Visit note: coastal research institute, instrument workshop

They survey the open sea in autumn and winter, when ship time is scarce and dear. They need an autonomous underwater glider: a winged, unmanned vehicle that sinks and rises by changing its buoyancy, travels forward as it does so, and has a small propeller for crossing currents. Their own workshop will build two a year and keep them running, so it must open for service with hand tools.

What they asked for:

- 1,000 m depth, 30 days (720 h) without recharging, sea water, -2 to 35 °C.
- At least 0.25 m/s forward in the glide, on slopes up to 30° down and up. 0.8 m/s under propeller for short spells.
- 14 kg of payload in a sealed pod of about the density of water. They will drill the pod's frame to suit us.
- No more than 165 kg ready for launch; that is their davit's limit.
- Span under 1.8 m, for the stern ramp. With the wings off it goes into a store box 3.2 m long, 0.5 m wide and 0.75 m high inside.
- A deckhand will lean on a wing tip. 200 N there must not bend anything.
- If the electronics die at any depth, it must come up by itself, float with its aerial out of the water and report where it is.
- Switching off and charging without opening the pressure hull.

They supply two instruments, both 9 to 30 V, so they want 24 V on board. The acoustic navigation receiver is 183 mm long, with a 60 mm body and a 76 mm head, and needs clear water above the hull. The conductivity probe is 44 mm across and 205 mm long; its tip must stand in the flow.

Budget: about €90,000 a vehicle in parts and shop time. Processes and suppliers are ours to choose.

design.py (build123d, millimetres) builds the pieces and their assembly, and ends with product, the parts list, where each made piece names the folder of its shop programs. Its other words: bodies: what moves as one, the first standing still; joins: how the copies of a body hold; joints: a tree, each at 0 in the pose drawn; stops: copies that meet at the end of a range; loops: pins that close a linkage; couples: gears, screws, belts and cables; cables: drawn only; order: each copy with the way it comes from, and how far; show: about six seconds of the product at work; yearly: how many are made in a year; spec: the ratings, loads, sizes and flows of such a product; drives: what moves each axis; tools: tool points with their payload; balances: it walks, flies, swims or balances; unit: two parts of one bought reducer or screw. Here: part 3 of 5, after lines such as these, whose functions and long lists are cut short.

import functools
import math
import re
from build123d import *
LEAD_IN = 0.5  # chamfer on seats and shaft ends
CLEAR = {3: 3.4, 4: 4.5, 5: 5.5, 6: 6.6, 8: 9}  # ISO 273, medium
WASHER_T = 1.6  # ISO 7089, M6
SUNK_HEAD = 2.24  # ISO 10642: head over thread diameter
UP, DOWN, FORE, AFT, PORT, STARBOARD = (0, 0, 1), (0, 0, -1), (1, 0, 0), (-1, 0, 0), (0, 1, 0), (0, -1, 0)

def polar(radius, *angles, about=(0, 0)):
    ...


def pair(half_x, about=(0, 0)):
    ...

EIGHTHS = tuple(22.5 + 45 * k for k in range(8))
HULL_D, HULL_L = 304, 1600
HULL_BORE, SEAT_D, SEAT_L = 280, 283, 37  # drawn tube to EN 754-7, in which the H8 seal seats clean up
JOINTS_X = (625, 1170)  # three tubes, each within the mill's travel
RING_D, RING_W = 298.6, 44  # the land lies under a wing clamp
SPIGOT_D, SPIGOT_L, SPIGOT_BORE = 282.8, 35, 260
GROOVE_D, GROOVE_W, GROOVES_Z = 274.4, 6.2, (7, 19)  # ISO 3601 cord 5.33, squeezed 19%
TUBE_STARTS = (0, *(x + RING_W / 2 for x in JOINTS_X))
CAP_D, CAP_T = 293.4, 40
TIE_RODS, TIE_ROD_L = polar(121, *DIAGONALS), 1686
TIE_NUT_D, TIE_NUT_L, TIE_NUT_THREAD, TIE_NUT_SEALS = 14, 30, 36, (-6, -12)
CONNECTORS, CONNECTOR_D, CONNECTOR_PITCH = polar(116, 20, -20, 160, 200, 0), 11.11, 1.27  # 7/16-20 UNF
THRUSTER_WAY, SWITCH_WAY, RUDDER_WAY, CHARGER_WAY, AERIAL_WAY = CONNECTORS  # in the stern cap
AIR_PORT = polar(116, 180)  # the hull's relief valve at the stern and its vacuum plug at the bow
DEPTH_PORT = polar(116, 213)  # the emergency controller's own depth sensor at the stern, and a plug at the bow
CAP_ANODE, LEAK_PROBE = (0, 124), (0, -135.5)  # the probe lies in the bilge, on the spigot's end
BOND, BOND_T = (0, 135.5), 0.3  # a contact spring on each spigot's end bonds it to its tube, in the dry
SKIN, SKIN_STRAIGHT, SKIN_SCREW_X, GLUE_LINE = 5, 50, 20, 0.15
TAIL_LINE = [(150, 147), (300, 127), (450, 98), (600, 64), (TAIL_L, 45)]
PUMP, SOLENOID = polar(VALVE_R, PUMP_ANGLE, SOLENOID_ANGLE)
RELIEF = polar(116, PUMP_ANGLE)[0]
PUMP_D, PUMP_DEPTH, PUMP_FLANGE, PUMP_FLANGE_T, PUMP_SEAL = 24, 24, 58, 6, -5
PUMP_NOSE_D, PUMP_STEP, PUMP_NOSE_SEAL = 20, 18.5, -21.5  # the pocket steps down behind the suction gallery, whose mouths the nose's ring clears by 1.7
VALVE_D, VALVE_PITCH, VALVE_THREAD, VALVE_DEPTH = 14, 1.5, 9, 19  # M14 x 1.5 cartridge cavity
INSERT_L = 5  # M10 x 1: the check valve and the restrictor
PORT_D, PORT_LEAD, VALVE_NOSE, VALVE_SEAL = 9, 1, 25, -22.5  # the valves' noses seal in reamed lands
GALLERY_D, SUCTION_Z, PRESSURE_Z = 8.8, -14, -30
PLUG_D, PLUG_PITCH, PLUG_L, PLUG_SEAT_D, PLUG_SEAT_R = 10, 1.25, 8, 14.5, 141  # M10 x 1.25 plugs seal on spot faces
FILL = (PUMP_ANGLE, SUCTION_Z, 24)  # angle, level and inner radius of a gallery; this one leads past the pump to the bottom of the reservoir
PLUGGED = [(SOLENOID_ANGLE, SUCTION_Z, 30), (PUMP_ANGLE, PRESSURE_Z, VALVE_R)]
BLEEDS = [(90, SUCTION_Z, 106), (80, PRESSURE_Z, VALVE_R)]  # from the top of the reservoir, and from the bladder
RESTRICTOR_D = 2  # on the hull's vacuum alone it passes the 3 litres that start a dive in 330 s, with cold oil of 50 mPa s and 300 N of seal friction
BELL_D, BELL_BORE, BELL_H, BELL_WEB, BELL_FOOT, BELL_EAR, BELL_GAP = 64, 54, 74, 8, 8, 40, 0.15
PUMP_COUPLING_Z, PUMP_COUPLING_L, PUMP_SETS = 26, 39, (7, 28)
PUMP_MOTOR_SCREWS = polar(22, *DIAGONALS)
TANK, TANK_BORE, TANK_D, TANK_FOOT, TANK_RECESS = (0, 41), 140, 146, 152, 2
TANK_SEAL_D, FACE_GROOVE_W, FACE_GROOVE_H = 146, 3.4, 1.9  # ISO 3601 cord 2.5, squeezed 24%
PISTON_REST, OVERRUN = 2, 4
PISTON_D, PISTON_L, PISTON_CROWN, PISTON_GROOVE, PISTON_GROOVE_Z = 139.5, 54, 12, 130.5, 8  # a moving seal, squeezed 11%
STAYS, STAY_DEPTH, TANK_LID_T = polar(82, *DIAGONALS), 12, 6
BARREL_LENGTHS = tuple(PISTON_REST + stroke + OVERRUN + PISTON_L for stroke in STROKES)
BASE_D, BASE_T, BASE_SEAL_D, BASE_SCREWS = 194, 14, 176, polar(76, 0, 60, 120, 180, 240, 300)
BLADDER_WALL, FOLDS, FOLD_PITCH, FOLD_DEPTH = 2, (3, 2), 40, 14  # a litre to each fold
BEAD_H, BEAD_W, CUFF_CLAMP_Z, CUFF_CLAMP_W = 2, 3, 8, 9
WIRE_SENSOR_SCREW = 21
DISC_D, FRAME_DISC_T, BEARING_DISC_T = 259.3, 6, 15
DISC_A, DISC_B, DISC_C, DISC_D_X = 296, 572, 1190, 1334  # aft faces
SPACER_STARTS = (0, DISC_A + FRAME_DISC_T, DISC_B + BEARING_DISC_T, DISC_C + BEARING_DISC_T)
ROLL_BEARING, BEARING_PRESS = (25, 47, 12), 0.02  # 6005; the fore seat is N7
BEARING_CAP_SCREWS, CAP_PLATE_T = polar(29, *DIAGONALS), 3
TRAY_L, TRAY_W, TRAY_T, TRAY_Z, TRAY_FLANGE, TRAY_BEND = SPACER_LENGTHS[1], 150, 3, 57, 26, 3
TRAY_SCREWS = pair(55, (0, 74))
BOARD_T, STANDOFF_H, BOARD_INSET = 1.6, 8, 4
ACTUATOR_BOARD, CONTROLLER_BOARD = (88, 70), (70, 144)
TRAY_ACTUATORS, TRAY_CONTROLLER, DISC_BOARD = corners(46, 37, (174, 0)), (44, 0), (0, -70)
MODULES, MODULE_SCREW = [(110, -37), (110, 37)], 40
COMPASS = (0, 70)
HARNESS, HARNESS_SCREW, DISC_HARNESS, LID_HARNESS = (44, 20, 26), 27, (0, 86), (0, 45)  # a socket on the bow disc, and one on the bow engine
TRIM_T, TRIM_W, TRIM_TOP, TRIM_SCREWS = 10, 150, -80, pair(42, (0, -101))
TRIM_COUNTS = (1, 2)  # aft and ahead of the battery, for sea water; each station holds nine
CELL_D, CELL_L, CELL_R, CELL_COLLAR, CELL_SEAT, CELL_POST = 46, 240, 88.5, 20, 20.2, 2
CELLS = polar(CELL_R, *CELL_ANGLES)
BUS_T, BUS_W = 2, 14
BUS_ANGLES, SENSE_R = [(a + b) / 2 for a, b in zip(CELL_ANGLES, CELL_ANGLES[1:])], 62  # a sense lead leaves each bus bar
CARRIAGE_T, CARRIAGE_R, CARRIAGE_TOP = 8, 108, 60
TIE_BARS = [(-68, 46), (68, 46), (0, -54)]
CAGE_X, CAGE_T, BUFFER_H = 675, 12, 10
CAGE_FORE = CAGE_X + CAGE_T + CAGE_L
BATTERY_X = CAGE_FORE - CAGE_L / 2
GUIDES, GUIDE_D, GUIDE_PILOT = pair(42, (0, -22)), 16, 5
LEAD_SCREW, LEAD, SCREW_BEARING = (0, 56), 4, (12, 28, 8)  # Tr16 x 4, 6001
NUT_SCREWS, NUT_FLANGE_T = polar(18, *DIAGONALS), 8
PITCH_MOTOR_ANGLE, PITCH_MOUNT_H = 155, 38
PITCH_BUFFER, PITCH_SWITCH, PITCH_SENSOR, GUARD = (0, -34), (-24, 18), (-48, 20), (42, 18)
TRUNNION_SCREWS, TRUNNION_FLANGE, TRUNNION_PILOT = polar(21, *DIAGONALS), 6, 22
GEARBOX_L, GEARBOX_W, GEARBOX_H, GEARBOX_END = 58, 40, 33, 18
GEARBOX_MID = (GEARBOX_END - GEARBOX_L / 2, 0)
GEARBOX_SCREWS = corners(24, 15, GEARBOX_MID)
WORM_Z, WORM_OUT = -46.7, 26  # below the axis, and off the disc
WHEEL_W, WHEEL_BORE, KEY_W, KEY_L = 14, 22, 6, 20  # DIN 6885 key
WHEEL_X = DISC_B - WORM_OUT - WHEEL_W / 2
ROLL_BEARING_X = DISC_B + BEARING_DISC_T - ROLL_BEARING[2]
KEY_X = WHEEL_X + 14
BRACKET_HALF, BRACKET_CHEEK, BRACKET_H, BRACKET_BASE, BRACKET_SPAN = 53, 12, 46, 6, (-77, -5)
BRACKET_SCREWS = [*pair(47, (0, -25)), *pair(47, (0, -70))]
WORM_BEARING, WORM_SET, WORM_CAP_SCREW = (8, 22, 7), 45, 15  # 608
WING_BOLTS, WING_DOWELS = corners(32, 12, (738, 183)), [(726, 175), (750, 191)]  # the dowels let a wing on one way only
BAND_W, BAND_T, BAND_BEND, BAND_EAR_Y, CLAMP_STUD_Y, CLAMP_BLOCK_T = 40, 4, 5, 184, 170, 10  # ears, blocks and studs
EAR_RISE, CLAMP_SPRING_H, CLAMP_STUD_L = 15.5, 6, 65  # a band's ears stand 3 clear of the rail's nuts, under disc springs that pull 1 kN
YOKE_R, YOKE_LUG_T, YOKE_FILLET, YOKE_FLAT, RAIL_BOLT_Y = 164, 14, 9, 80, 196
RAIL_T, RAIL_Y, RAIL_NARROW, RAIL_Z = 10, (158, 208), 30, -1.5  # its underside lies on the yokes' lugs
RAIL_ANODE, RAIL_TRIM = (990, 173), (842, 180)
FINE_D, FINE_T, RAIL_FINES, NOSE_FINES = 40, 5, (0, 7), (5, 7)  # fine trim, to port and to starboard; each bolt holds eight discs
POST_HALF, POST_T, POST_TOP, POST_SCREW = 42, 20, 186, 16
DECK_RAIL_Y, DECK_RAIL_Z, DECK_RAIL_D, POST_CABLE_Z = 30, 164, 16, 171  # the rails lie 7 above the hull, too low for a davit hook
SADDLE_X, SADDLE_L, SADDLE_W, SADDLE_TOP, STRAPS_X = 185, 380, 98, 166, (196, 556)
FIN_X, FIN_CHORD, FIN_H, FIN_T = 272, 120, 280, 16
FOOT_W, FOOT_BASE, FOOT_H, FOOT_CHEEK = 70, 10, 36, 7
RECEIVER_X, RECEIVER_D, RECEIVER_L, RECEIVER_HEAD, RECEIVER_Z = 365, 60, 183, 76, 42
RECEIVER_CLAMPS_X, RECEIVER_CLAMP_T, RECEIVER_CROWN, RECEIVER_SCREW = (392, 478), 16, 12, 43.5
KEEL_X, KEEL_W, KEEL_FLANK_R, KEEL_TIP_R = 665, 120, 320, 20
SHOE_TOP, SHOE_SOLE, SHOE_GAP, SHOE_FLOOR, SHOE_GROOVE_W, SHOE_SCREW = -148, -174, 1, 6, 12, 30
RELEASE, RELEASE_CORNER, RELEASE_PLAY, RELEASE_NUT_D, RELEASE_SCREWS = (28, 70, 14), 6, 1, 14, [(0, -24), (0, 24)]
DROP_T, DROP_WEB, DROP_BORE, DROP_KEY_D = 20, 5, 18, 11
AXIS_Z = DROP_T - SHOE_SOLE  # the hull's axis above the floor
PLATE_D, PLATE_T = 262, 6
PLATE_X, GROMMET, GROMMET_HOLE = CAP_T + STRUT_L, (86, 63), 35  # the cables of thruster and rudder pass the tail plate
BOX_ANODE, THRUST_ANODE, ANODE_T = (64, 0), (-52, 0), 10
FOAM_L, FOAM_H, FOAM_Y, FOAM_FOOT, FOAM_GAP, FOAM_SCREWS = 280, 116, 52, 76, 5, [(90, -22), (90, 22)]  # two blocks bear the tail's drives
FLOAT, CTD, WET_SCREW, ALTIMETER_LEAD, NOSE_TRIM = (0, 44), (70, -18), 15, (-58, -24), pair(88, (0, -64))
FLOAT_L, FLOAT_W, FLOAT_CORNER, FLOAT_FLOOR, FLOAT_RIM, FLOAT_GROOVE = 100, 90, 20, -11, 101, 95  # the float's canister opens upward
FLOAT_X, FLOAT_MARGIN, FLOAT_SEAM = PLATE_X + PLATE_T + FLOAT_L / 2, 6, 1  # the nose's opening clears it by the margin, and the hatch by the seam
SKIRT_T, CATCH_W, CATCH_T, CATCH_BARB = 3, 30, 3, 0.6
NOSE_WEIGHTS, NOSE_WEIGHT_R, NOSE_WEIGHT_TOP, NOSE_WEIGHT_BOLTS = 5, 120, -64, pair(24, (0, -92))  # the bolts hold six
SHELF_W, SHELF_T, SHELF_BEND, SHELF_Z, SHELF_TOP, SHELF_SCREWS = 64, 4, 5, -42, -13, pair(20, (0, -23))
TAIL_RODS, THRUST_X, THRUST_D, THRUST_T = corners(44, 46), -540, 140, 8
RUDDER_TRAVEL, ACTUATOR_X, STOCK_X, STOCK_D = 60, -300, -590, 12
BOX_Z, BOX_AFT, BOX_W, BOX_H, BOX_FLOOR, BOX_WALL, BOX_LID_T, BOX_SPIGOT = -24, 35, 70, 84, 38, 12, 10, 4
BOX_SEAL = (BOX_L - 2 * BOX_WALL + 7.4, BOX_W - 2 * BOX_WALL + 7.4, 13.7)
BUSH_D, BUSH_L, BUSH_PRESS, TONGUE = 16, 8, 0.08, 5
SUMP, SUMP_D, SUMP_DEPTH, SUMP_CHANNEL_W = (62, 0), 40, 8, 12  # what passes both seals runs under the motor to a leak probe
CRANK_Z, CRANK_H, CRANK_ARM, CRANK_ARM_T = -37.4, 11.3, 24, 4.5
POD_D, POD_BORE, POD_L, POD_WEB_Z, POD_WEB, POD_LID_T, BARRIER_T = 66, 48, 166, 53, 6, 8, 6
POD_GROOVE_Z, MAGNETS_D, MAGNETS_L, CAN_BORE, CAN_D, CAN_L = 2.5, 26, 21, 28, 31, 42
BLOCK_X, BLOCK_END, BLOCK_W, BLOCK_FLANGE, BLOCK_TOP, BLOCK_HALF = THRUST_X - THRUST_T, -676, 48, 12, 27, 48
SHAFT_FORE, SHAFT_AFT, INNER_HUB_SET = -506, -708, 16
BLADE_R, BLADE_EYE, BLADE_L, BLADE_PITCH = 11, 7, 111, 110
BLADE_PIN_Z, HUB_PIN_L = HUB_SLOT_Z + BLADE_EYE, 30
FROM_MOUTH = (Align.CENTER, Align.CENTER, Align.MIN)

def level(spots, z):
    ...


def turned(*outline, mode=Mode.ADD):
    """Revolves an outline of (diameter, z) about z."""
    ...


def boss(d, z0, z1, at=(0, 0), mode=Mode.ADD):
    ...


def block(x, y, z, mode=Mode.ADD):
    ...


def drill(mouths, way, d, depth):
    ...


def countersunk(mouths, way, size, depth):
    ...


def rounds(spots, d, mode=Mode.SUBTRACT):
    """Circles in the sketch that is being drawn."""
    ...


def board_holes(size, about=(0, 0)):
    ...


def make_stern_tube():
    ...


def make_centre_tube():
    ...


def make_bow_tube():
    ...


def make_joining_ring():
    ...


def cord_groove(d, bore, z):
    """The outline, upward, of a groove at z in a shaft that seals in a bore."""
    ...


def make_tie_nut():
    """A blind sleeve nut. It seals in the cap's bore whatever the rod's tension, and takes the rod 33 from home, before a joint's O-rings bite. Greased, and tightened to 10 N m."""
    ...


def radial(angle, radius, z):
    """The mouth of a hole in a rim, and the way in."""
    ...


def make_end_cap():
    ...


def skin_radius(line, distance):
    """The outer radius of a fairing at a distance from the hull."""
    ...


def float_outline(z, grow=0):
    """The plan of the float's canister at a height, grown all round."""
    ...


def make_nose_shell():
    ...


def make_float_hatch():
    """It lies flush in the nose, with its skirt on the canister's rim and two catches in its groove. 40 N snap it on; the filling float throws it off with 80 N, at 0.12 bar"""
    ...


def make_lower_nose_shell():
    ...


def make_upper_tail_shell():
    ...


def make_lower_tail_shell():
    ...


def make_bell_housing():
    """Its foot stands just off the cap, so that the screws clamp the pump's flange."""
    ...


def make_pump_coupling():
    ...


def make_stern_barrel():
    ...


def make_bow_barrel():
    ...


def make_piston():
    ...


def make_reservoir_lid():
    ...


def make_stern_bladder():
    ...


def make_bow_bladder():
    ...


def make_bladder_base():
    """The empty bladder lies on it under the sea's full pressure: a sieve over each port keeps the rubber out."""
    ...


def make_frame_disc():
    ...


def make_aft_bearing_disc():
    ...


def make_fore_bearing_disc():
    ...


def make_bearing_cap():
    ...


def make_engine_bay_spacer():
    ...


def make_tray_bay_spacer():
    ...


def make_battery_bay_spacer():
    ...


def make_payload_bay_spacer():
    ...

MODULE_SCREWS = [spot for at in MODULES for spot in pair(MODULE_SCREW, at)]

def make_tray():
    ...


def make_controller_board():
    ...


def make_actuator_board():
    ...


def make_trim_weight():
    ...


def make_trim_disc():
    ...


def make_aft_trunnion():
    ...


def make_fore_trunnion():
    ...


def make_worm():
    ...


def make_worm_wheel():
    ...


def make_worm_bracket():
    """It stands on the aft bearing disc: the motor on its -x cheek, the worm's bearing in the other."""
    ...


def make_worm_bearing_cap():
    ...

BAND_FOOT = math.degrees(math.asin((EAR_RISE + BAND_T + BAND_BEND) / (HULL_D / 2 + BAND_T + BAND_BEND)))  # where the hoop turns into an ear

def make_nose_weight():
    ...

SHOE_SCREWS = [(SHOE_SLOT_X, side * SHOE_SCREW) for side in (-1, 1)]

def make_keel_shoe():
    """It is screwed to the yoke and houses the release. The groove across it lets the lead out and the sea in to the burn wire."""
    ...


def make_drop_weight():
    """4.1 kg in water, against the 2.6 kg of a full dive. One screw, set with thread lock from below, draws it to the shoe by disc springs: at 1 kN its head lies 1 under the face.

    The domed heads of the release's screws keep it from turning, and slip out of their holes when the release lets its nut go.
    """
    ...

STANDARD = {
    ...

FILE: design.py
    "Trim nut": "ISO7040 M8", "Fine trim bolt": "ISO4017 M6x60", "Fine trim nut": "ISO7040 M6", "Nose weight bolt": "ISO4017 M8x80", "Nose weight nut": "ISO7040 M8",
    "Shoe screw": "ISO10642 M6x20", "Release screw": "ISO7380 M5x16", "Drop weight screw": "ISO4762 M8x25", "Bonding screw": "ISO4762 M3x6", "Rail bolt": "ISO7380 M8x35", "Rail bolt nut": "ISO7040 M8",
    "Tray screw": "ISO7380 M4x8", "Board screw": "ISO7380 M3x6", "Module screw": "ISO7380 M3x8", "Compass screw": "ISO4762 M3x8", "Leak probe screw": "ISO4762 M3x8", "Trim screw": "ISO4017 M8x120",
    "Bearing cap screw": "ISO4762 M4x12", "Trunnion screw": "ISO4762 M5x16", "Guide rod screw": "ISO4762 M6x16", "Stop pin": "ISO2338 8x24", "Roll magnet": "MAGNET 6x3", "Angle sensor screw": "ISO4762 M3x8",
    "Pitch motor screw": "ISO4762 M4x55", "Pitch set screw": "ISO4026 M4x6", "Lead nut screw": "ISO4762 M5x16", "Tie bar screw": "ISO4762 M6x20", "Tie bar washer": "ISO7089 M6", "Terminal screw": "ISO7380 M5x8",
    "Guard screw": "ISO4762 M3x12", "Switch nut": "ISO4035 M8x1", "Bracket screw": "ISO4762 M5x55", "Roll motor screw": "ISO4762 M4x16", "Worm set screw": "ISO4026 M4x6", "Worm cap screw": "ISO4762 M3x8",
    "Clamp stud": f"ROD M8x{CLAMP_STUD_L}", "Rail nut": "ISO4035 M8", "Clamp nut": "ISO7040 M8", "Wing bolt": "ISO7380 M8x35", "Wing nut": "ISO7040 M8", "Wing dowel": "ISO2338 8x20", "Post screw": "ISO10642 M4x16", "Deck rail screw": "ISO7380 M6x35", "Deck rail washer": "ISO7089 M6",
    "Foot screw": "ISO4762 M6x25", "Fin bolt": "ISO7380 M6x40", "Fin nut": "ISO7040 M6", "Receiver screw": "ISO4762 M5x55", "Receiver set screw": "ISO4026 M6x12",
    "Strut screw": "ISO4762 M8x170", "Anode screw": "ISO4762 M6x20", "Wet sensor screw": "ISO4762 M5x16", "Tail rod screw": "ISO7380 M6x20", "Box screw": "ISO7380 M6x20", "Block screw": "ISO4762 M5x16",
    "Shelf screw": "ISO7380 M6x20", "Shelf nut": "ISO7040 M6", "Buoyancy block screw": "ISO7380 M6x20",
    "Box lid screw": "ISO4762 M4x20", "Rudder motor screw": "ISO4762 M4x40", "Energiser O-ring": "ORING 14x1.78", "Crank set screw": "ISO4026 M5x6",
    "Spar screw": "ISO7380 M4x12", "Spar set screw": "ISO4026 M4x5", "Tail cap screw": "ISO10642 M4x20", "Thruster O-ring": "ORING 44x2.5", "Barrier screw": "ISO10642 M4x25", "Thruster lid screw": "ISO4762 M4x20",
    "Thruster motor screw": "ISO4762 M4x12", "Outer hub screw": "ISO10642 M3x8", "Inner hub set screw": "ISO4026 M4x6",
}
CAP_HEAD = {3: 5.5, 4: 7, 5: 8.5, 6: 10, 8: 13}
BUTTON_HEAD = {3: 5.7, 4: 7.6, 5: 9.5, 6: 10.5, 8: 14}
NUT = {6: (10, 5.2, 7), 8: (13, 6.8, 9.2)}  # across flats, height, height with a nylon insert


def hexagon(across, z0, z1, mode=Mode.ADD):
    with BuildSketch(Plane.XY.offset(z0)) as outline:
        RegularPolygon(across / 2, 6, major_radius=False)
    extrude(outline.sketch, z1 - z0, mode=mode)


@functools.cache
def standard(name):
    kind, size = STANDARD[name].split()
    d, length = ([float(v) for v in re.findall(r"[\d.]+", size)] + [0])[:2]
    end = min(0.12 * d, 0.6)
    shank = [(0, -length), (d - 2 * end, -length), (d, end - length)]
    with BuildPart() as part:
        if kind == "ISO4762":
            turned(*shank, (d, 0), (CAP_HEAD[d], 0), (CAP_HEAD[d], 0.9 * d), (0.9 * CAP_HEAD[d], d), (0, d))
            hexagon(0.78 * d, 0.45 * d, d, Mode.SUBTRACT)
        elif kind == "ISO7380":
            head = BUTTON_HEAD[d]
            turned(*shank, (d, 0), (head, 0), (head, 0.08 * d), (0.84 * head, 0.33 * d), (0.5 * head, 0.55 * d), (0, 0.55 * d))
            hexagon(0.62 * d, 0.15 * d, d, Mode.SUBTRACT)
        elif kind == "ISO4017":
            turned(*shank, (d, 0), (0, 0))
            hexagon(NUT[d][0], 0, round(2 * d / 3, 1))
        elif kind == "ISO10642":
            turned(*shank, (d, (1 - SUNK_HEAD) * d / 2), (SUNK_HEAD * d, 0), (0, 0))
            hexagon(0.62 * d, -0.44 * d, 0, Mode.SUBTRACT)
        elif kind == "ISO4026":
            turned(*shank, (d, 0), (0, 0))
            hexagon(d / 2, -0.48 * d, 0, Mode.SUBTRACT)
        elif kind == "ROD":
            turned(*shank, (d, 0), (0, 0))
        elif kind == "ISO2338":
            turned((0, 0), (d - 0.8, 0), (d, 0.4), (d, length - 0.4), (d - 0.8, length), (0, length))
        elif kind == "ORING":
            Torus((d + length) / 2, length / 2)
        elif kind == "ISO7089":
            turned((d + 0.4, 0), (2 * d, 0), (2 * d, WASHER_T), (d + 0.4, WASHER_T))
        elif kind == "MAGNET":
            boss(d, 0, length)
        else:
            across, high, locking = NUT[d]
            hexagon(across, 0, d / 2 if kind == "ISO4035" else high)
            if kind == "ISO7040":
                turned((0, high), (0.94 * across, high), (0.8 * across, locking), (0, locking))
            drill([(0, 0, 0)], UP, d, locking)
    return part.part




def revolved(*outline):
    with BuildPart() as unit:
        turned(*outline)
    return unit.part


def inner_ring(bore, outside, width):
    split = bore + 0.32 * (outside - bore)
    return revolved((bore + 0.6, 0), (split, 0), (split, width), (bore + 0.6, width), (bore, width - 0.3), (bore, 0.3))


def outer_ring(bore, outside, width):
    """With the balls and seals."""
    split, race = bore + 0.32 * (outside - bore) + 0.1, outside - 0.28 * (outside - bore)
    half = [(split, 0.3), (race, 0.3), (race, 0), (outside - 0.6, 0), (outside, 0.3)]
    return revolved(*half, *[(d, width - z) for d, z in half[::-1]])


def circlip(groove, thickness, lug):
    with BuildPart() as clip:
        with BuildSketch():
            rounds([(0, 0.1 * lug)], groove + lug, Mode.ADD)
            rounds(polar(groove / 2 + 0.4 * lug, -90 - 600 / groove ** 1.25, -90 + 600 / groove ** 1.25), 1.1 * lug, Mode.ADD)
            Circle(groove / 2, mode=Mode.SUBTRACT)
            Rectangle(2, 2 * groove, align=(Align.CENTER, Align.MAX), mode=Mode.SUBTRACT)
        extrude(amount=thickness)
    return clip.part


def make_guide_bush():
    bore, d = GUIDE_D + 0.08, GUIDE_D + 2
    return revolved((bore, -11), (d - 0.9, -11), (d, -10.2), (d, 0), (24, 0), (24, 1), (bore, 1))


def spring_pin(length):
    """ISO 8752, 4 mm, as it sits in its hole."""
    with BuildPart() as pin:
        turned((2.4, 0), (3.2, 0), (4, 0.75), (4, length - 0.75), (3.2, length), (2.4, length))
        block((0, 2), (-0.24, 0.24), (0, length), Mode.SUBTRACT)
    return pin.part


def flatted_shaft(d, z0, z1, flat):
    """A motor's shaft, with a flat 1 deep toward +x."""
    with BuildPart() as shaft:
        turned((0, z0), (d, z0), (d, z1 - 0.4), (d - 0.8, z1), (0, z1))
        block((d / 2 - 1, d), (-d, d), (z1 - flat, z1), Mode.SUBTRACT)
    return shaft.part


def planetary_motor(d, gear, length, pilot, shaft, screws, size):
    with BuildPart() as motor:
        turned((0, -length), (d - 8, -length), (d - 4, 2 - length), (d - 4, -gear), (d, -gear), (d, 0), (pilot, 0), (pilot, 2.5), (shaft + 0.1, 2.5), (shaft + 0.1, -20), (0, -20))
        drill(level(screws, 0), DOWN, size, 2 * size)
    return motor.part


def worm_motor(through=False):
    """The gearbox's face lies on z = 0 and the motor along -x. The rudder's has through holes and a sensor on its back."""
    with BuildPart() as motor:
        with BuildSketch():
            with Locations(GEARBOX_MID):
                RectangleRounded(GEARBOX_L, GEARBOX_W, 3)
        extrude(amount=-GEARBOX_H)
        with Locations(Plane((GEARBOX_END - GEARBOX_L, 0, -GEARBOX_H / 2), z_dir=AFT)):
            Cylinder(15.75, 52, align=FROM_MOUTH)
            Cylinder(6, 55, align=FROM_MOUTH)
        boss(13, 0, 1)
        if through:
            boss(22, -GEARBOX_H - 7, -GEARBOX_H)
        drill([(0, 0, 1)], DOWN, 8.1, GEARBOX_H - 2)
        drill(level(GEARBOX_SCREWS, 0), DOWN, *((CLEAR[4], GEARBOX_H) if through else (4, 6)))
    return motor.part


def make_rudder_motor_shaft():
    with BuildPart() as shaft:
        boss(8, 3 - GEARBOX_H, 10)
        for side in (-1, 1):
            block((-4, 4), (side * TONGUE / 2, side * 4), (1.5, 10), Mode.SUBTRACT)
    return shaft.part


def make_thruster_motor_shaft():
    with BuildPart() as shaft:
        add(flatted_shaft(8, -20, 18, 14))
        drill([(0, 0, 18)], DOWN, 3, 7)
    return shaft.part


def make_outer_hub():
    with BuildPart() as hub:
        turned((0, 0), (18, 0), (18, 10), (POD_BORE - 3, 10), (POD_BORE - 3, 43), (CAN_D + 2, 43), (CAN_D + 2, 16), (0, 16))
        drill([(0, 0, 0)], UP, 8.02, 13)
        block((3.02, 5), (-3, 3), (0, 13))
        countersunk([(0, 0, 16)], DOWN, 3, 3)
    return hub.part


def make_inner_hub():
    """z runs aft from the tail block's fore face."""
    tip = BLOCK_X - SHAFT_FORE - 4
    with BuildPart() as hub:
        turned((0, tip), (MAGNETS_D, tip), (MAGNETS_D, tip + MAGNETS_L), (20, tip + MAGNETS_L), (20, -8), (12.8, -8), (12.8, 0), (10, 0), (10, tip + 3), (0, tip + 3))
        drill([(0, 10, -INNER_HUB_SET)], STARBOARD, 4, 10)
    return hub.part


def make_pump():
    d, nose = PUMP_D - 0.04, PUMP_NOSE_D - 0.04
    waist = [(nose, SUCTION_Z - 4), (18, SUCTION_Z - 4), (18, SUCTION_Z + 4), (d, SUCTION_Z + 4)]
    return revolved((0, -PUMP_DEPTH + 0.2), (PUMP_NOSE_D - 1, -PUMP_DEPTH + 0.2), (nose, -PUMP_DEPTH + 0.7), *cord_groove(nose, PUMP_NOSE_D, PUMP_NOSE_SEAL), *waist, *cord_groove(d, PUMP_D, PUMP_SEAL), (d, 0),
                    (PUMP_FLANGE, 0), (PUMP_FLANGE, PUMP_FLANGE_T - LEAD_IN), (PUMP_FLANGE - 1, PUMP_FLANGE_T), (36, PUMP_FLANGE_T), (36, 24), (8.1, 24), (8.1, 8), (0, 8))


def cartridge_valve(d, height):
    nose = PORT_D - 0.1
    with BuildPart() as valve:
        turned((0, -VALVE_NOSE), (nose, -VALVE_NOSE), *cord_groove(nose, PORT_D, VALVE_SEAL), (nose, 1 - VALVE_THREAD), (VALVE_D, 1 - VALVE_THREAD), (VALVE_D, 12), (d, 12), (d, height), (0, height))
        hexagon(17, 0, 8)
    return valve.part


def screw_plug(d, length, head, orifice=0):
    with BuildPart() as plug:
        boss(d, -length, 0)
        boss(head, 0, 5)
        hexagon(d / 2, 1, 5, Mode.SUBTRACT)
        if orifice:
            drill([(0, 0, 1)], DOWN, orifice, length + 1)
    return plug.part


def service_plug(nose):
    """A gallery's plug with a valve in it, under a sealing screw whose place a hose takes."""
    with BuildPart() as plug:
        turned((0, -PLUG_L - nose), (7, -PLUG_L - nose), (7, -PLUG_L), (PLUG_D, -PLUG_L), (PLUG_D, 0), (14, 0), (14, 1.5), (0, 1.5))
        hexagon(9, 1.5, 5)
        hexagon(3, 2.5, 5, Mode.SUBTRACT)
    return plug.part


def connector(angled, d=18):
    """A bulkhead socket with its plug on."""
    with BuildPart() as mated:
        boss(CONNECTOR_D, -12, 0)
        hexagon(19, 0, 5)
        if angled:
            boss(17, 5, 22)
            with Locations(Plane((0, 0, 14), z_dir=PORT)):
                Cylinder(5, 26, align=FROM_MOUTH)
        else:
            turned((0, 5), (d - 2.5, 5), (d - 2.5, 20), (d, 20), (d, 42), (d / 2, 56), (0, 56))
    return mated.part


def make_main_switch():
    """Its knob turns a sealed spindle; the contacts lie in the dry."""
    with BuildPart() as switch:
        boss(CONNECTOR_D, -12, 0)
        hexagon(19, 0, 5)
        boss(18, 5, 34)
        hexagon(20, 34, 56)
    return switch.part


def make_hull_valve():
    with BuildPart() as valve:
        boss(10, -10, 0)
        hexagon(16, 0, 6)
        boss(15, 6, 20)
    return valve.part


def make_depth_sensor():
    with BuildPart() as sensor:
        boss(10, -10, 0)
        hexagon(16, 0, 12)
        drill([(0, 0, 12)], DOWN, 8, 2)
    return sensor.part


def make_bonding_spring():
    """Free, its knee stands 0.3 outside the tube's bore and still passes the seal seat; it presses on a bare band with 3.5 N."""
    knee = HULL_BORE / 2 - BOND[1] + BOND_T
    arm = [(3.5, 7), (knee, 12), (2.5, 17)]
    with BuildPart() as spring:
        with BuildSketch(Plane.YZ):
            Polygon((-3.5, 0), (3.5, 0), *arm, *[(y - BOND_T, z) for y, z in arm[::-1]], (3.5 - BOND_T, BOND_T), (-3.5, BOND_T), align=None)
        extrude(amount=3.5, both=True)
        drill([(0, 0, 0)], UP, CLEAR[3], BOND_T)
    return spring.part


def make_release():
    """Its nut can't turn, and is held in by a latch and a wire, which a current corrodes away in the sea. Nut and screw fall with the weight."""
    with BuildPart() as release:
        with BuildSketch():
            RectangleRounded(*RELEASE[:2], RELEASE_CORNER)
        extrude(amount=RELEASE[2])
        boss(RELEASE_NUT_D, 1 - SHOE_FLOOR, 0)
        drill([(0, 0, 10)], DOWN, 8, 10 + SHOE_FLOOR)
        drill(level(RELEASE_SCREWS, 0), UP, 5, 12)
    return release.part


def make_float():
    """The bag lies folded in the canister's open top, over its inflator and its tether."""
    with BuildPart() as canister:
        extrude(float_outline(FLOAT_FLOOR), FLOAT_RIM - FLOAT_FLOOR)
        extrude(float_outline(FLOAT_RIM, -FLOAT_SEAM - SKIRT_T), -2, mode=Mode.SUBTRACT)
        extrude(float_outline(FLOAT_GROOVE, 1) - float_outline(FLOAT_GROOVE, -1), -3, mode=Mode.SUBTRACT)
        drill([(FLOAT_X - FLOAT_L / 2, *spot) for spot in pair(WET_SCREW, FLOAT)], FORE, 5, 14)
    return canister.part


def eared_sensor(size, screw, nose=0):
    """A sensor in a case, on a plate with two ears."""
    with BuildPart() as sensor:
        with BuildSketch():
            SlotCenterToCenter(2 * screw, 10)
            rounds(pair(screw), CLEAR[3])
        extrude(amount=3)
        with BuildSketch():
            RectangleRounded(*size[:2], 4)
        extrude(amount=size[2])
        if nose:
            boss(20, -nose, 0)
    return sensor.part


def module(size, screws):
    with BuildPart() as case:
        with BuildSketch():
            RectangleRounded(*size[:2], 3)
        extrude(amount=size[2])
        drill(level(screws, 0), UP, 3, 6)
    return case.part


def wet_unit(*outline):
    with BuildPart() as unit:
        turned((0, 0), *outline)
        drill(level(pair(WET_SCREW), 0), UP, 5, 14)
    return unit.part


def pad(size, hole):
    with BuildPart() as piece:
        with BuildSketch():
            RectangleRounded(*size[:2], 3)
            Circle(hole / 2, mode=Mode.SUBTRACT)
        extrude(amount=size[2])
    return piece.part


def make_standoff():
    with BuildPart() as standoff:
        hexagon(5.5, 0, STANDOFF_H)
        boss(3, -5, 0)
        drill([(0, 0, STANDOFF_H)], DOWN, 3, 6)
    return standoff.part


TERMINAL_Z = CELL_L / 2 + CARRIAGE_T + CELL_POST


def make_cell():
    end = [(0, TERMINAL_Z - 8), (5, TERMINAL_Z - 8), (5, TERMINAL_Z), (12, TERMINAL_Z), (12, TERMINAL_Z - CELL_POST), (CELL_COLLAR, TERMINAL_Z - CELL_POST), (CELL_COLLAR, CELL_L / 2), (CELL_D - 2, CELL_L / 2), (CELL_D, CELL_L / 2 - 1)]
    return revolved(*end, *[(d, -z) for d, z in end[::-1]])


def make_cable_lug():
    with BuildPart() as lug:
        with BuildSketch():
            with Locations((6, 0)):
                SlotCenterToCenter(12, 10)
            Circle(CLEAR[5] / 2, mode=Mode.SUBTRACT)
        extrude(amount=BUS_T)
        block((9, 17), (-2.5, 2.5), (0, 5))
    return lug.part


PITCH_MOTOR_X = CAGE_X - PITCH_MOUNT_H

def make_lead_screw():
    """z runs from the pitch motor's face; DIN 471 grooves hold both bearings."""
    aft, fore, width = PITCH_MOUNT_H, CAGE_FORE + CAGE_T - PITCH_MOTOR_X, SCREW_BEARING[2]
    with BuildPart() as screw:
        turned((0, 16), (7, 16), (8, 16.5), (8, 31), (11, 31), (12, 31.5), (12, aft - 1.1), (11.5, aft - 1.1), (11.5, aft), (12, aft), (12, aft + width), (16, aft + width), (16, fore - width), (12, fore - width),
               (12, fore), (11.5, fore), (11.5, fore + 1.1), (12, fore + 1.1), (12, fore + 3), (11, fore + 3.5), (0, fore + 3.5))
        block((3, 4), (-4, 4), (16, 29), Mode.SUBTRACT)
    return screw.part


def make_lead_nut():
    with BuildPart() as nut:
        turned((16.1, -6), (26, -6), (26, 0), (46, 0), (46, NUT_FLANGE_T), (26, NUT_FLANGE_T), (26, 30), (16.1, 30))
        drill(level(NUT_SCREWS, 0), UP, CLEAR[5], NUT_FLANGE_T)
    return nut.part


def make_key():
    with BuildPart() as key:
        with BuildSketch():
            SlotOverall(KEY_L - 0.1, KEY_W)
        extrude(amount=KEY_W)
    return key.part


def make_strap():
    """A worm-drive band round the hull and over the saddle; its disc springs follow the hull as it shrinks at depth."""
    with BuildPart() as strap:
        with BuildSketch():
            for t, mode in ((0.8, Mode.ADD), (0, Mode.SUBTRACT)):
                corner = (SADDLE_W / 2 + 0.6 * t, SADDLE_TOP + t)
                leaves = math.degrees(math.atan2(corner[1], corner[0]) - math.acos((HULL_D / 2 + t) / math.hypot(*corner)))
                with BuildLine():
                    hoop = CenterArc((0, 0), HULL_D / 2 + t, 180 - leaves, 180 + 2 * leaves)
                    Polyline(hoop @ 1, corner, (-corner[0], corner[1]), hoop @ 0)
                make_face(mode=mode)
            with Locations(Pos(*polar(HULL_D / 2 + 5.3, 35)[0]) * Rot(0, 0, 35)):
                Rectangle(10, 30)
        extrude(amount=6, both=True)
    return strap.part


def make_cuff_clamp():
    """Drawn up, it squeezes the bladder's cuff by a fifth."""
    bore = BASE_D + 1.6 * BLADDER_WALL
    with BuildPart() as clamp:
        with BuildSketch():
            Circle(bore / 2 + 0.7)
            Circle(bore / 2, mode=Mode.SUBTRACT)
            with Locations((0, -bore / 2 - 5.3)):
                Rectangle(24, 10)
        extrude(amount=CUFF_CLAMP_W / 2, both=True)
    return clamp.part


def make_foam():
    """It fills the side of the tail outboard of the rods, and its foot clears the grommet."""
    root, end = (2 * round(skin_radius(TAIL_LINE, PLATE_X + PLATE_T + z) - SKIN - FOAM_GAP) for z in (0, FOAM_L))
    with BuildPart() as foam:
        turned((0, 0), (root, 0), (end, FOAM_L), (0, FOAM_L))
        block((FOAM_Y, HULL_D), (-FOAM_H / 2, FOAM_H / 2), (0, FOAM_L), Mode.INTERSECT)
        for side in (1, -1):
            block((0, HULL_D), (side * FOAM_FOOT / 2, side * FOAM_H), (0, 5), Mode.SUBTRACT)
        drill(level(FOAM_SCREWS, 0), UP, 6, 18)
    return foam.part


def make_grommet():
    bore, flange = GROMMET_HOLE - 7, GROMMET_HOLE + 7
    return revolved((bore, -3), (flange - 3, -3), (flange, 0), (GROMMET_HOLE, 0), (GROMMET_HOLE, PLATE_T), (flange, PLATE_T), (flange - 3, PLATE_T + 3), (bore, PLATE_T + 3))


def make_box_seal():
    with BuildSketch() as path:
        RectangleRounded(*BOX_SEAL)
    with BuildPart() as seal:
        with BuildSketch(Plane((0, BOX_SEAL[1] / 2, 0), z_dir=FORE)):
            Circle(1.25)
        sweep(path=path.sketch.wire())
    return seal.part


def make_receiver():
    neck = RECEIVER_L - 48
    return revolved((0, 0), (RECEIVER_D - 6, 0), (RECEIVER_D, 3), (RECEIVER_D, neck), (RECEIVER_HEAD - 4, neck), (RECEIVER_HEAD, neck + 2), (RECEIVER_HEAD, RECEIVER_L - 5), (RECEIVER_HEAD - 10, RECEIVER_L), (0, RECEIVER_L))


# Places


def place(x=0, y=0, z=0, way=UP, x_dir=FORE):
    """A piece's place in the hull frame: its z along way."""
    return Plane((x, y, z + AXIS_Z), x_dir=x_dir, z_dir=way).location


def fore(x):
    return place(x, way=FORE, x_dir=PORT)


def aft(x):
    return place(x, way=AFT, x_dir=STARBOARD)


FLIP = Rot(180, 0, 0)


def on(frames, spots=((0, 0),), z=0, turn=Location()):
    """Places at the spots of each frame, at height z."""
    return [frame * Pos(x, y, z) * turn for frame in (frames if isinstance(frames, list) else [frames]) for x, y in spots]


def under(frames, spots=((0, 0),), z=0):
    return on(frames, spots, z, FLIP)


def entering(mouths, way):
    """The place of a screw that goes in at a mouth."""
    return Plane(mouths[0], z_dir=Vector(way) * -1).location


def fit(places, piece):
    shape = standard(piece) if isinstance(piece, str) else piece
    return [at * shape for at in places]


CAPS = [fore(0), aft(HULL_L)]
RINGS = [fore(x) for x in JOINTS_X]
PUMPS, TANKS = on(CAPS, [PUMP]), on(CAPS, [TANK], -TANK_RECESS)
PISTONS, BASES = on(TANKS, z=PISTON_REST), under(CAPS, z=-CAP_T)
TANK_LIDS = [tank * Pos(0, 0, length - TANK_RECESS) for tank, length in zip(TANKS, BARREL_LENGTHS)]
TIE_NUTS = under(CAPS, TIE_RODS, -CAP_T)
BONDS = [*on(CAPS, [BOND], SPIGOT_L), *on([end(x) for x in JOINTS_X for end in (aft, fore)], [BOND], RING_W / 2 + SPIGOT_L)]
FRAME_DISCS = [fore(DISC_A), aft(DISC_D_X + FRAME_DISC_T)]
AFT_DISC, FORE_DISC, TRAY = fore(DISC_B), aft(DISC_C + BEARING_DISC_T), place(SPACER_STARTS[1], 0, TRAY_Z)
ACTUATORS = [*under(FRAME_DISCS, [DISC_BOARD], -STANDOFF_H), *on(TRAY, TRAY_ACTUATORS, TRAY_T + STANDOFF_H)]
CONTROLLER = TRAY * Pos(*TRAY_CONTROLLER, TRAY_T + STANDOFF_H)
BOARD_POSTS = [*on(ACTUATORS, board_holes(ACTUATOR_BOARD)), *on(CONTROLLER, board_holes(CONTROLLER_BOARD))]
AFT_PLATE, FORE_PLATE, BATTERY = fore(CAGE_X), fore(CAGE_FORE), fore(BATTERY_X)
TRUNNIONS = [aft(CAGE_X), fore(CAGE_FORE + CAGE_T)]
CARRIAGE = [fore(BATTERY_X - CELL_L / 2 - CARRIAGE_T), fore(BATTERY_X + CELL_L / 2)]
TIE_BAR_ENDS = [*under(CARRIAGE[0], TIE_BARS), *on(CARRIAGE[1], TIE_BARS, CARRIAGE_T)]
PITCH_DRIVE = fore(PITCH_MOTOR_X) * Pos(*LEAD_SCREW) * Rot(0, 0, PITCH_MOTOR_ANGLE)
SCREW_BEARINGS = [*on(AFT_PLATE, [LEAD_SCREW]), *on(FORE_PLATE, [LEAD_SCREW], CAGE_T - SCREW_BEARING[2])]
WIRE_SENSORS = [*on(TANK_LIDS, z=TANK_LID_T, turn=Rot(0, 0, 45)), *on(AFT_PLATE, [PITCH_SENSOR], turn=Rot(0, 0, 90) * FLIP)]
SWITCH_SEATS = [*under(CARRIAGE[0], [PITCH_SWITCH]), *on(CARRIAGE[1], [PITCH_SWITCH], CARRIAGE_T)]
BRACKET = aft(DISC_B)
WORM = place(DISC_B - WORM_OUT, 0, WORM_Z, PORT, DOWN)
ROLL_MOTOR = WORM * Pos(0, 0, BRACKET_HALF) * FLIP
WORM_CAP = WORM * Pos(0, 0, -BRACKET_HALF) * Rot(0, 0, 90) * FLIP
ROLL_BEARINGS = [fore(ROLL_BEARING_X), fore(DISC_C)]
SIDES = [place(), place() * FLIP]
RAIL_TOP, LUG_Z, EAR_Z = RAIL_Z + RAIL_T, RAIL_Z - YOKE_LUG_T, EAR_RISE + BAND_T  # the rail's top, the lug's underside, the ear's top
LINERS = [ring * Rot(0, 0, angle + BAND_FOOT) for angle in (0, 180) for ring in RINGS]
KEEL = place(KEEL_X)
FOOT, FIN = place(FIN_X, 0, SADDLE_TOP), place(FIN_X, 0, SADDLE_TOP + FOOT_BASE, STARBOARD)
RECEIVER_CLAMPS = [fore(x) * Pos(0, SADDLE_TOP) for x in RECEIVER_CLAMPS_X]
DECK_RAIL_ENDS = [*under(RINGS[0], pair(DECK_RAIL_Y, (0, DECK_RAIL_Z)), -POST_T / 2), *on(RINGS[1], pair(DECK_RAIL_Y, (0, DECK_RAIL_Z)), POST_T / 2)]
TAIL_PLATE, NOSE_PLATE, THRUST_PLATE = aft(-PLATE_X), fore(HULL_L + PLATE_X), fore(BLOCK_X)
SHELF = place(HULL_L + PLATE_X + PLATE_T, 0, SHELF_Z)
HARNESSES = [*under(FRAME_DISCS[1], [DISC_HARNESS]), *on(TANK_LIDS[1], [LID_HARNESS], TANK_LID_T)]
TRIM_STATIONS = list(zip((AFT_DISC, FORE_DISC), TRIM_COUNTS))
FINE_STATIONS = [*zip(under(place(), [(RAIL_TRIM[0], side * RAIL_TRIM[1]) for side in (1, -1)], RAIL_Z), RAIL_FINES, (RAIL_T, RAIL_T)),
                 *zip(under(NOSE_PLATE, NOSE_TRIM[::-1]), NOSE_FINES, (PLATE_T, PLATE_T))]  # place, discs, and what the bolt passes first
BOX, POD = place(ACTUATOR_X, 0, BOX_Z), fore(THRUST_X + BARRIER_T)
LEAK_PROBES = [*on(CAPS, [LEAK_PROBE], SPIGOT_L), *on(BOX, [SUMP], BOX_FLOOR - SUMP_DEPTH, Rot(0, 0, 90))]
# Each zinc lies on a masked, bare seat. The caps' zincs reach the tubes and rings through the six bonding springs, whose seats are masked, as is a band behind each seal seat.
# Threads, the seats of heads and nuts, and the soles of the clamp blocks are masked too: the screws bond plates, rods and thruster to their zincs, and yokes, bands, blocks and trim discs to the rails'.
ANODES = [*under(CAPS, [CAP_ANODE], -CAP_T), *under(BOX, [BOX_ANODE]), *on(THRUST_PLATE, [THRUST_ANODE], THRUST_T, Rot(0, 0, 90)),
          *under(place(), [(RAIL_ANODE[0], side * RAIL_ANODE[1]) for side in (1, -1)], RAIL_Z)]
FOAMS = [TAIL_PLATE * Rot(0, 0, angle) for angle in (180, 0)]
RUDDER_MOTOR = BOX * Pos(0, 0, BOX_FLOOR) * Rot(0, 180, 0)
CRANKS = [place(x, 0, CRANK_Z) for x in (ACTUATOR_X, STOCK_X)]
POD_LID, POD_MOTOR = aft(THRUST_X + BARRIER_T + POD_L + POD_LID_T), aft(THRUST_X + BARRIER_T + POD_WEB_Z + POD_WEB)
SHAFT, HUB = aft(BLOCK_X), aft(BLOCK_END)
BLADES = [HUB * Rot(0, 0, angle) * Pos(BLADE_R, 0, BLADE_PIN_Z) for angle in (0, 180)]
FROM_X, FROM_Y, FROM_MINUS_Y = Rot(0, 90, 0), Rot(-90, 0, 0), Rot(90, 0, 0)  # a screw that comes from that side
SIDE_Y = [(x, side * y) for side in (1, -1) for x, y in WING_BOLTS]
CLAMP_STUDS, RAIL_BOLTS = ([(x, side * y) for x in JOINTS_X for side in (1, -1)] for y in (CLAMP_STUD_Y, RAIL_BOLT_Y))


def gallery_mouths(galleries):
    return [cap * entering(*radial(angle, PLUG_SEAT_R, z)) for cap in CAPS for angle, z, radius in galleries]


def bus_bars(first):
    """The bars at one end of the battery: each joins a cell to the next."""
    z = TERMINAL_Z if first == 0 else -TERMINAL_Z - BUS_T
    return [BATTERY * Pos((Vector(CELLS[k]) + Vector(CELLS[k + 1])) / 2 + Vector(0, 0, z)) * Rot(0, 0, BUS_ANGLES[k] + 90) for k in range(first, first + 6, 2)]


LUGS = [*on(BATTERY, CELLS[:1], -TERMINAL_Z, Rot(0, 0, 90) * FLIP), *on(BATTERY, CELLS[-1:], TERMINAL_Z, Rot(0, 0, 90))]

if __name__ == "__main__":
    assembly = Compound(children=[
        # Pressure hull and fairings
        *fit(CAPS, make_end_cap()),  # End cap
        fore(TUBE_STARTS[0]) * make_stern_tube(),  # Stern tube-1
        fore(TUBE_STARTS[1]) * make_centre_tube(),  # Centre tube-1
        fore(TUBE_STARTS[2]) * make_bow_tube(),  # Bow tube-1
        *fit(RINGS, make_joining_ring()),  # Joining ring
        *fit([cap * Pos(0, 0, z + GROOVE_W / 2) for cap in CAPS for z in GROOVES_Z], "Hull O-ring"),  # Hull O-ring
        *fit([ring * Pos(0, 0, side * (RING_W / 2 + z + GROOVE_W / 2)) for ring in RINGS for side in (-1, 1) for z in GROOVES_Z], "Hull O-ring"),  # Hull O-ring
        *fit(on(fore((HULL_L + TIE_ROD_L) / 2), TIE_RODS), "Tie rod"),  # Tie rod
        *fit(TIE_NUTS, make_tie_nut()),  # Tie nut
        *fit([nut * Pos(0, 0, z) for nut in TIE_NUTS for z in TIE_NUT_SEALS], "Tie nut O-ring"),  # Tie nut O-ring
        *fit([*under(CAPS[0], [THRUSTER_WAY, RUDDER_WAY, CHARGER_WAY], -CAP_T), *under(CAPS[1], CONNECTORS, -CAP_T)], connector(False)),  # Bulkhead connector
        *fit(under(CAPS[0], [AERIAL_WAY], -CAP_T), connector(False, 14)),  # Coaxial connector
        *fit(under(CAPS[0], [SWITCH_WAY], -CAP_T), make_main_switch()),  # Main switch
        *fit(under(CAPS[0], AIR_PORT, -CAP_T), make_hull_valve()),  # Hull relief valve
        *fit(under(CAPS[1], AIR_PORT, -CAP_T), screw_plug(10, 10, 14)),  # Vacuum plug
        *fit(under(CAPS[0], DEPTH_PORT, -CAP_T), make_depth_sensor()),  # Depth sensor
        *fit(under(CAPS[1], DEPTH_PORT, -CAP_T), screw_plug(10, 10, 14)),  # Blanking plug
        *fit(BONDS, make_bonding_spring()),  # Bonding spring
        *fit(on(BONDS, z=BOND_T), "Bonding screw"),  # Bonding screw
        place(HULL_L) * make_nose_shell(),  # Nose fairing shell-1
        place(HULL_L) * make_float_hatch(),  # Float hatch-1
        place(HULL_L) * FLIP * make_lower_nose_shell(),  # Lower nose fairing shell-1
        place(x_dir=AFT) * make_upper_tail_shell(),  # Upper tail fairing shell-1
        place(way=DOWN, x_dir=AFT) * make_lower_tail_shell(),  # Lower tail fairing shell-1
        *fit([cap * entering(*radial(angle, HULL_D / 2, -SKIN_SCREW_X)) for cap in CAPS for angle in EIGHTHS], "Fairing screw"),  # Fairing screw
        # Buoyancy engines: stern, then bow
        *fit(gallery_mouths(PLUGGED), screw_plug(PLUG_D, PLUG_L, 14)),  # Gallery plug
        *fit(gallery_mouths([FILL]), service_plug(7)),  # Fill valve
        *fit(gallery_mouths(BLEEDS), service_plug(2)),  # Bleed valve
        *fit(under(PUMPS, z=-CAP_T), screw_plug(10, INSERT_L, 14)),  # Check valve
        *fit(under(CAPS, [SOLENOID], -CAP_T), screw_plug(10, INSERT_L, 14, RESTRICTOR_D)),  # Restrictor
        *fit(on(CAPS, [SOLENOID]), cartridge_valve(28, 62)),  # Solenoid valve
        *fit(on(CAPS, [RELIEF]), cartridge_valve(15, 34)),  # Relief valve
        *fit(on(CAPS, [SOLENOID, RELIEF], VALVE_SEAL), "Valve O-ring"),  # Valve O-ring
        *fit(PUMPS, make_pump()),  # Oil pump
        *fit(on(PUMPS, z=PUMP_SEAL), "Pump O-ring"),  # Pump O-ring
        *fit(on(PUMPS, z=PUMP_NOSE_SEAL), "Pump nose O-ring"),  # Pump nose O-ring
        *fit(PUMPS, flatted_shaft(8, 8, 38, 12)),  # Oil pump shaft
        *fit(PUMPS, make_bell_housing()),  # Bell housing
        *fit(on(PUMPS, pair(BELL_EAR), BELL_FOOT), "Bell screw"),  # Bell screw
        *fit(under(PUMPS, z=BELL_H), planetary_motor(56, 50, 142, 32, 12, PUMP_MOTOR_SCREWS, 5)),  # Pump motor
        *fit(under(PUMPS, z=BELL_H), flatted_shaft(12, -20, 32, 25)),  # Pump motor shaft
        *fit(under(PUMPS, PUMP_MOTOR_SCREWS, BELL_H - BELL_WEB), "Pump motor screw"),  # Pump motor screw
        *fit(on(PUMPS, z=PUMP_COUPLING_Z), make_pump_coupling()),  # Pump coupling
        *fit([pump * Pos(flat + 8, 0, PUMP_COUPLING_Z + z) * FROM_X for pump in PUMPS for flat, z in zip((3, 5), PUMP_SETS)], "Pump set screw"),  # Pump set screw
        *fit(on(TANKS, z=1.25 - FACE_GROOVE_H), "Barrel O-ring"),  # Barrel O-ring
        TANKS[0] * make_stern_barrel(),  # Stern reservoir barrel-1
        TANKS[1] * make_bow_barrel(),  # Bow reservoir barrel-1
        *fit(PISTONS, make_piston()),  # Reservoir piston
        *fit(on(PISTONS, z=PISTON_GROOVE_Z + GROOVE_W / 2), "Piston O-ring"),  # Piston O-ring
        *fit(TANK_LIDS, make_reservoir_lid()),  # Reservoir lid
        *fit(on(TANK_LIDS[0], STAYS, TANK_LID_T + 11), "Stern stay"),  # Stern stay
        *fit(on(TANK_LIDS[1], STAYS, TANK_LID_T + 11), "Bow stay"),  # Bow stay
        *fit(on(TANK_LIDS, STAYS, TANK_LID_T), "Stay nut"),  # Stay nut
        *fit(WIRE_SENSORS, eared_sensor((32, 28, 24), WIRE_SENSOR_SCREW)),  # Draw-wire encoder
        *fit([*on(PISTONS, z=PISTON_CROWN), *under(CARRIAGE[0], [PITCH_SENSOR])], revolved((0, -6), (3, -6), (3, 0), (6, 0), (6, 3), (2, 3), (2, 7), (0, 7))),  # Draw-wire end stud
        *fit(on(WIRE_SENSORS, pair(WIRE_SENSOR_SCREW), 3), "Wire sensor screw"),  # Wire sensor screw
        *fit(BASES, make_bladder_base()),  # Bladder base
        *fit(on(BASES, z=FACE_GROOVE_H - 1.25), "Base O-ring"),  # Base O-ring
        BASES[0] * make_stern_bladder(),  # Stern oil bladder-1
        BASES[1] * make_bow_bladder(),  # Bow oil bladder-1
        *fit(on(CAPS, z=-CAP_T - CUFF_CLAMP_Z), make_cuff_clamp()),  # Bladder clamp
        *fit(on(BASES, BASE_SCREWS, BASE_T), "Bladder screw"),  # Bladder screw
        # Inner frame and electronics
        *fit(on(fore(SPACER_STARTS[0]), TIE_RODS), make_engine_bay_spacer()),  # Engine bay spacer
        *fit(on(fore(SPACER_STARTS[1]), TIE_RODS), make_tray_bay_spacer()),  # Tray bay spacer
        *fit(on(fore(SPACER_STARTS[2]), TIE_RODS), make_battery_bay_spacer()),  # Battery bay spacer
        *fit(on(fore(SPACER_STARTS[3]), TIE_RODS), make_payload_bay_spacer()),  # Payload bay spacer
        *fit(FRAME_DISCS, make_frame_disc()),  # Frame disc
        AFT_DISC * make_aft_bearing_disc(),  # Aft bearing disc-1
        FORE_DISC * make_fore_bearing_disc(),  # Fore bearing disc-1
        *fit(under(FRAME_DISCS[1], TIE_RODS), "Frame nut"),  # Frame nut
        TRAY * make_tray(),  # Electronics tray-1
        *fit([*on(FRAME_DISCS[0], TRAY_SCREWS, FRAME_DISC_T + TRAY_T), *under(AFT_DISC, TRAY_SCREWS, -TRAY_T)], "Tray screw"),  # Tray screw
        *fit(on(BOARD_POSTS, z=-STANDOFF_H), make_standoff()),  # Standoff
        *fit(ACTUATORS, make_actuator_board()),  # Actuator board
        CONTROLLER * make_controller_board(),  # Controller board-1
        *fit(on(BOARD_POSTS, z=BOARD_T), "Board screw"),  # Board screw
        under(TRAY, MODULES)[0] * module((96, 44, 28), pair(MODULE_SCREW)),  # Modem-1
        under(TRAY, MODULES)[1] * module((96, 44, 34), pair(MODULE_SCREW)),  # Emergency controller-1
        *fit(on(TRAY, MODULE_SCREWS, TRAY_T), "Module screw"),  # Module screw
        *fit(on(FRAME_DISCS[1], [COMPASS], FRAME_DISC_T), eared_sensor((32, 30, 14), WIRE_SENSOR_SCREW)),  # Compass
        *fit(on(FRAME_DISCS[1], pair(WIRE_SENSOR_SCREW, COMPASS), FRAME_DISC_T + 3), "Compass screw"),  # Compass screw
        *fit(LEAK_PROBES, pad((20, 7, 3), CLEAR[3])),  # Leak probe
        *fit(on(LEAK_PROBES, z=3), "Leak probe screw"),  # Leak probe screw
        *fit(HARNESSES, eared_sensor(HARNESS, HARNESS_SCREW)),  # Harness connector
        *fit(on(HARNESSES, pair(HARNESS_SCREW), 3), "Harness screw"),  # Harness screw
        # Ballast, for sea water. With half the oil out and the battery in the middle the glider hangs level; for trials in a fresh-water tank the drop weight comes off and one plate goes in.
        *fit([disc * Pos(0, 0, -TRIM_T * (k + 1)) for disc, count in TRIM_STATIONS for k in range(count)], make_trim_weight()),  # Trim weight
        *fit(on([AFT_DISC, FORE_DISC], TRIM_SCREWS, BEARING_DISC_T), "Trim screw"),  # Trim screw
        *fit([nut for disc, count in TRIM_STATIONS for nut in under(disc, TRIM_SCREWS, -TRIM_T * count)], "Trim nut"),  # Trim nut
        *fit([at * Pos(0, 0, FINE_T * k) for at, count, grip in FINE_STATIONS for k in range(count)], make_trim_disc()),  # Trim disc
        *fit([at * Pos(0, 0, -grip) * FLIP for at, count, grip in FINE_STATIONS], "Fine trim bolt"),  # Fine trim bolt
        *fit([at * Pos(0, 0, FINE_T * count) for at, count, grip in FINE_STATIONS], "Fine trim nut"),  # Fine trim nut
        *fit([NOSE_PLATE * Pos(0, 0, PLATE_T + TRIM_T * k) for k in range(NOSE_WEIGHTS)], make_nose_weight()),  # Nose weight
        *fit(under(NOSE_PLATE, NOSE_WEIGHT_BOLTS), "Nose weight bolt"),  # Nose weight bolt
        *fit(on(NOSE_PLATE, NOSE_WEIGHT_BOLTS, PLATE_T + TRIM_T * NOSE_WEIGHTS), "Nose weight nut"),  # Nose weight nut
        # Keel
        KEEL * make_keel_shoe(),  # Keel shoe-1
        *fit(under(KEEL, SHOE_SCREWS, SHOE_SOLE), "Shoe screw"),  # Shoe screw
        KEEL * Pos(0, 0, SHOE_SOLE + SHOE_FLOOR) * make_release(),  # Weight release-1
        *fit(under(KEEL, RELEASE_SCREWS, SHOE_SOLE), "Release screw"),  # Release screw
        KEEL * make_drop_weight(),  # Drop weight-1
        *fit(under(KEEL, z=SHOE_SOLE - DROP_WEB - CLAMP_SPRING_H), "Drop weight screw"),  # Drop weight screw
        # Roll axis
        *fit(ROLL_BEARINGS, outer_ring(*ROLL_BEARING)),  # Roll bearing outer ring
        *fit(ROLL_BEARINGS, inner_ring(*ROLL_BEARING)),  # Roll bearing inner ring
        *fit(on(AFT_DISC, z=BEARING_DISC_T), make_bearing_cap()),  # Bearing cap
        *fit(on(AFT_DISC, BEARING_CAP_SCREWS, BEARING_DISC_T + CAP_PLATE_T), "Bearing cap screw"),  # Bearing cap screw
        TRUNNIONS[0] * make_aft_trunnion(),  # Aft trunnion-1
        TRUNNIONS[1] * make_fore_trunnion(),  # Fore trunnion-1
        *fit(on(TRUNNIONS, TRUNNION_SCREWS, TRUNNION_FLANGE), "Trunnion screw"),  # Trunnion screw
        place(KEY_X, 0, WHEEL_BORE / 2 - 3.5) * make_key(),  # Wheel key-1
        fore(WHEEL_X) * Rot(0, 0, 90) * make_worm_wheel(),  # Worm wheel-1
        aft(WHEEL_X) * circlip(21, 1.2, 4.2),  # Wheel circlip-1
        BRACKET * make_worm_bracket(),  # Worm bracket-1
        *fit(on(BRACKET, BRACKET_SCREWS, BRACKET_H), "Bracket screw"),  # Bracket screw
        WORM * make_worm(),  # Worm-1
        WORM * Pos(0, 9, WORM_SET) * FROM_Y * standard("Worm set screw"),  # Worm set screw-1
        WORM * Pos(0, 0, -BRACKET_HALF) * outer_ring(*WORM_BEARING),  # Worm bearing outer ring-1
        WORM * Pos(0, 0, -BRACKET_HALF) * inner_ring(*WORM_BEARING),  # Worm bearing inner ring-1
        WORM_CAP * circlip(7.6, 0.8, 3.2),  # Worm circlip-1
        WORM_CAP * make_worm_bearing_cap(),  # Worm bearing cap-1
        *fit(on(WORM_CAP, pair(WORM_CAP_SCREW), CAP_PLATE_T), "Worm cap screw"),  # Worm cap screw
        *fit([ROLL_MOTOR, PITCH_DRIVE], worm_motor()),  # Worm gear motor
        *fit([ROLL_MOTOR * Rot(0, 0, -90), PITCH_DRIVE], flatted_shaft(8, 3 - GEARBOX_H, 15, 12)),  # Worm gear motor shaft
        *fit(on(ROLL_MOTOR, GEARBOX_SCREWS, BRACKET_CHEEK), "Roll motor screw"),  # Roll motor screw
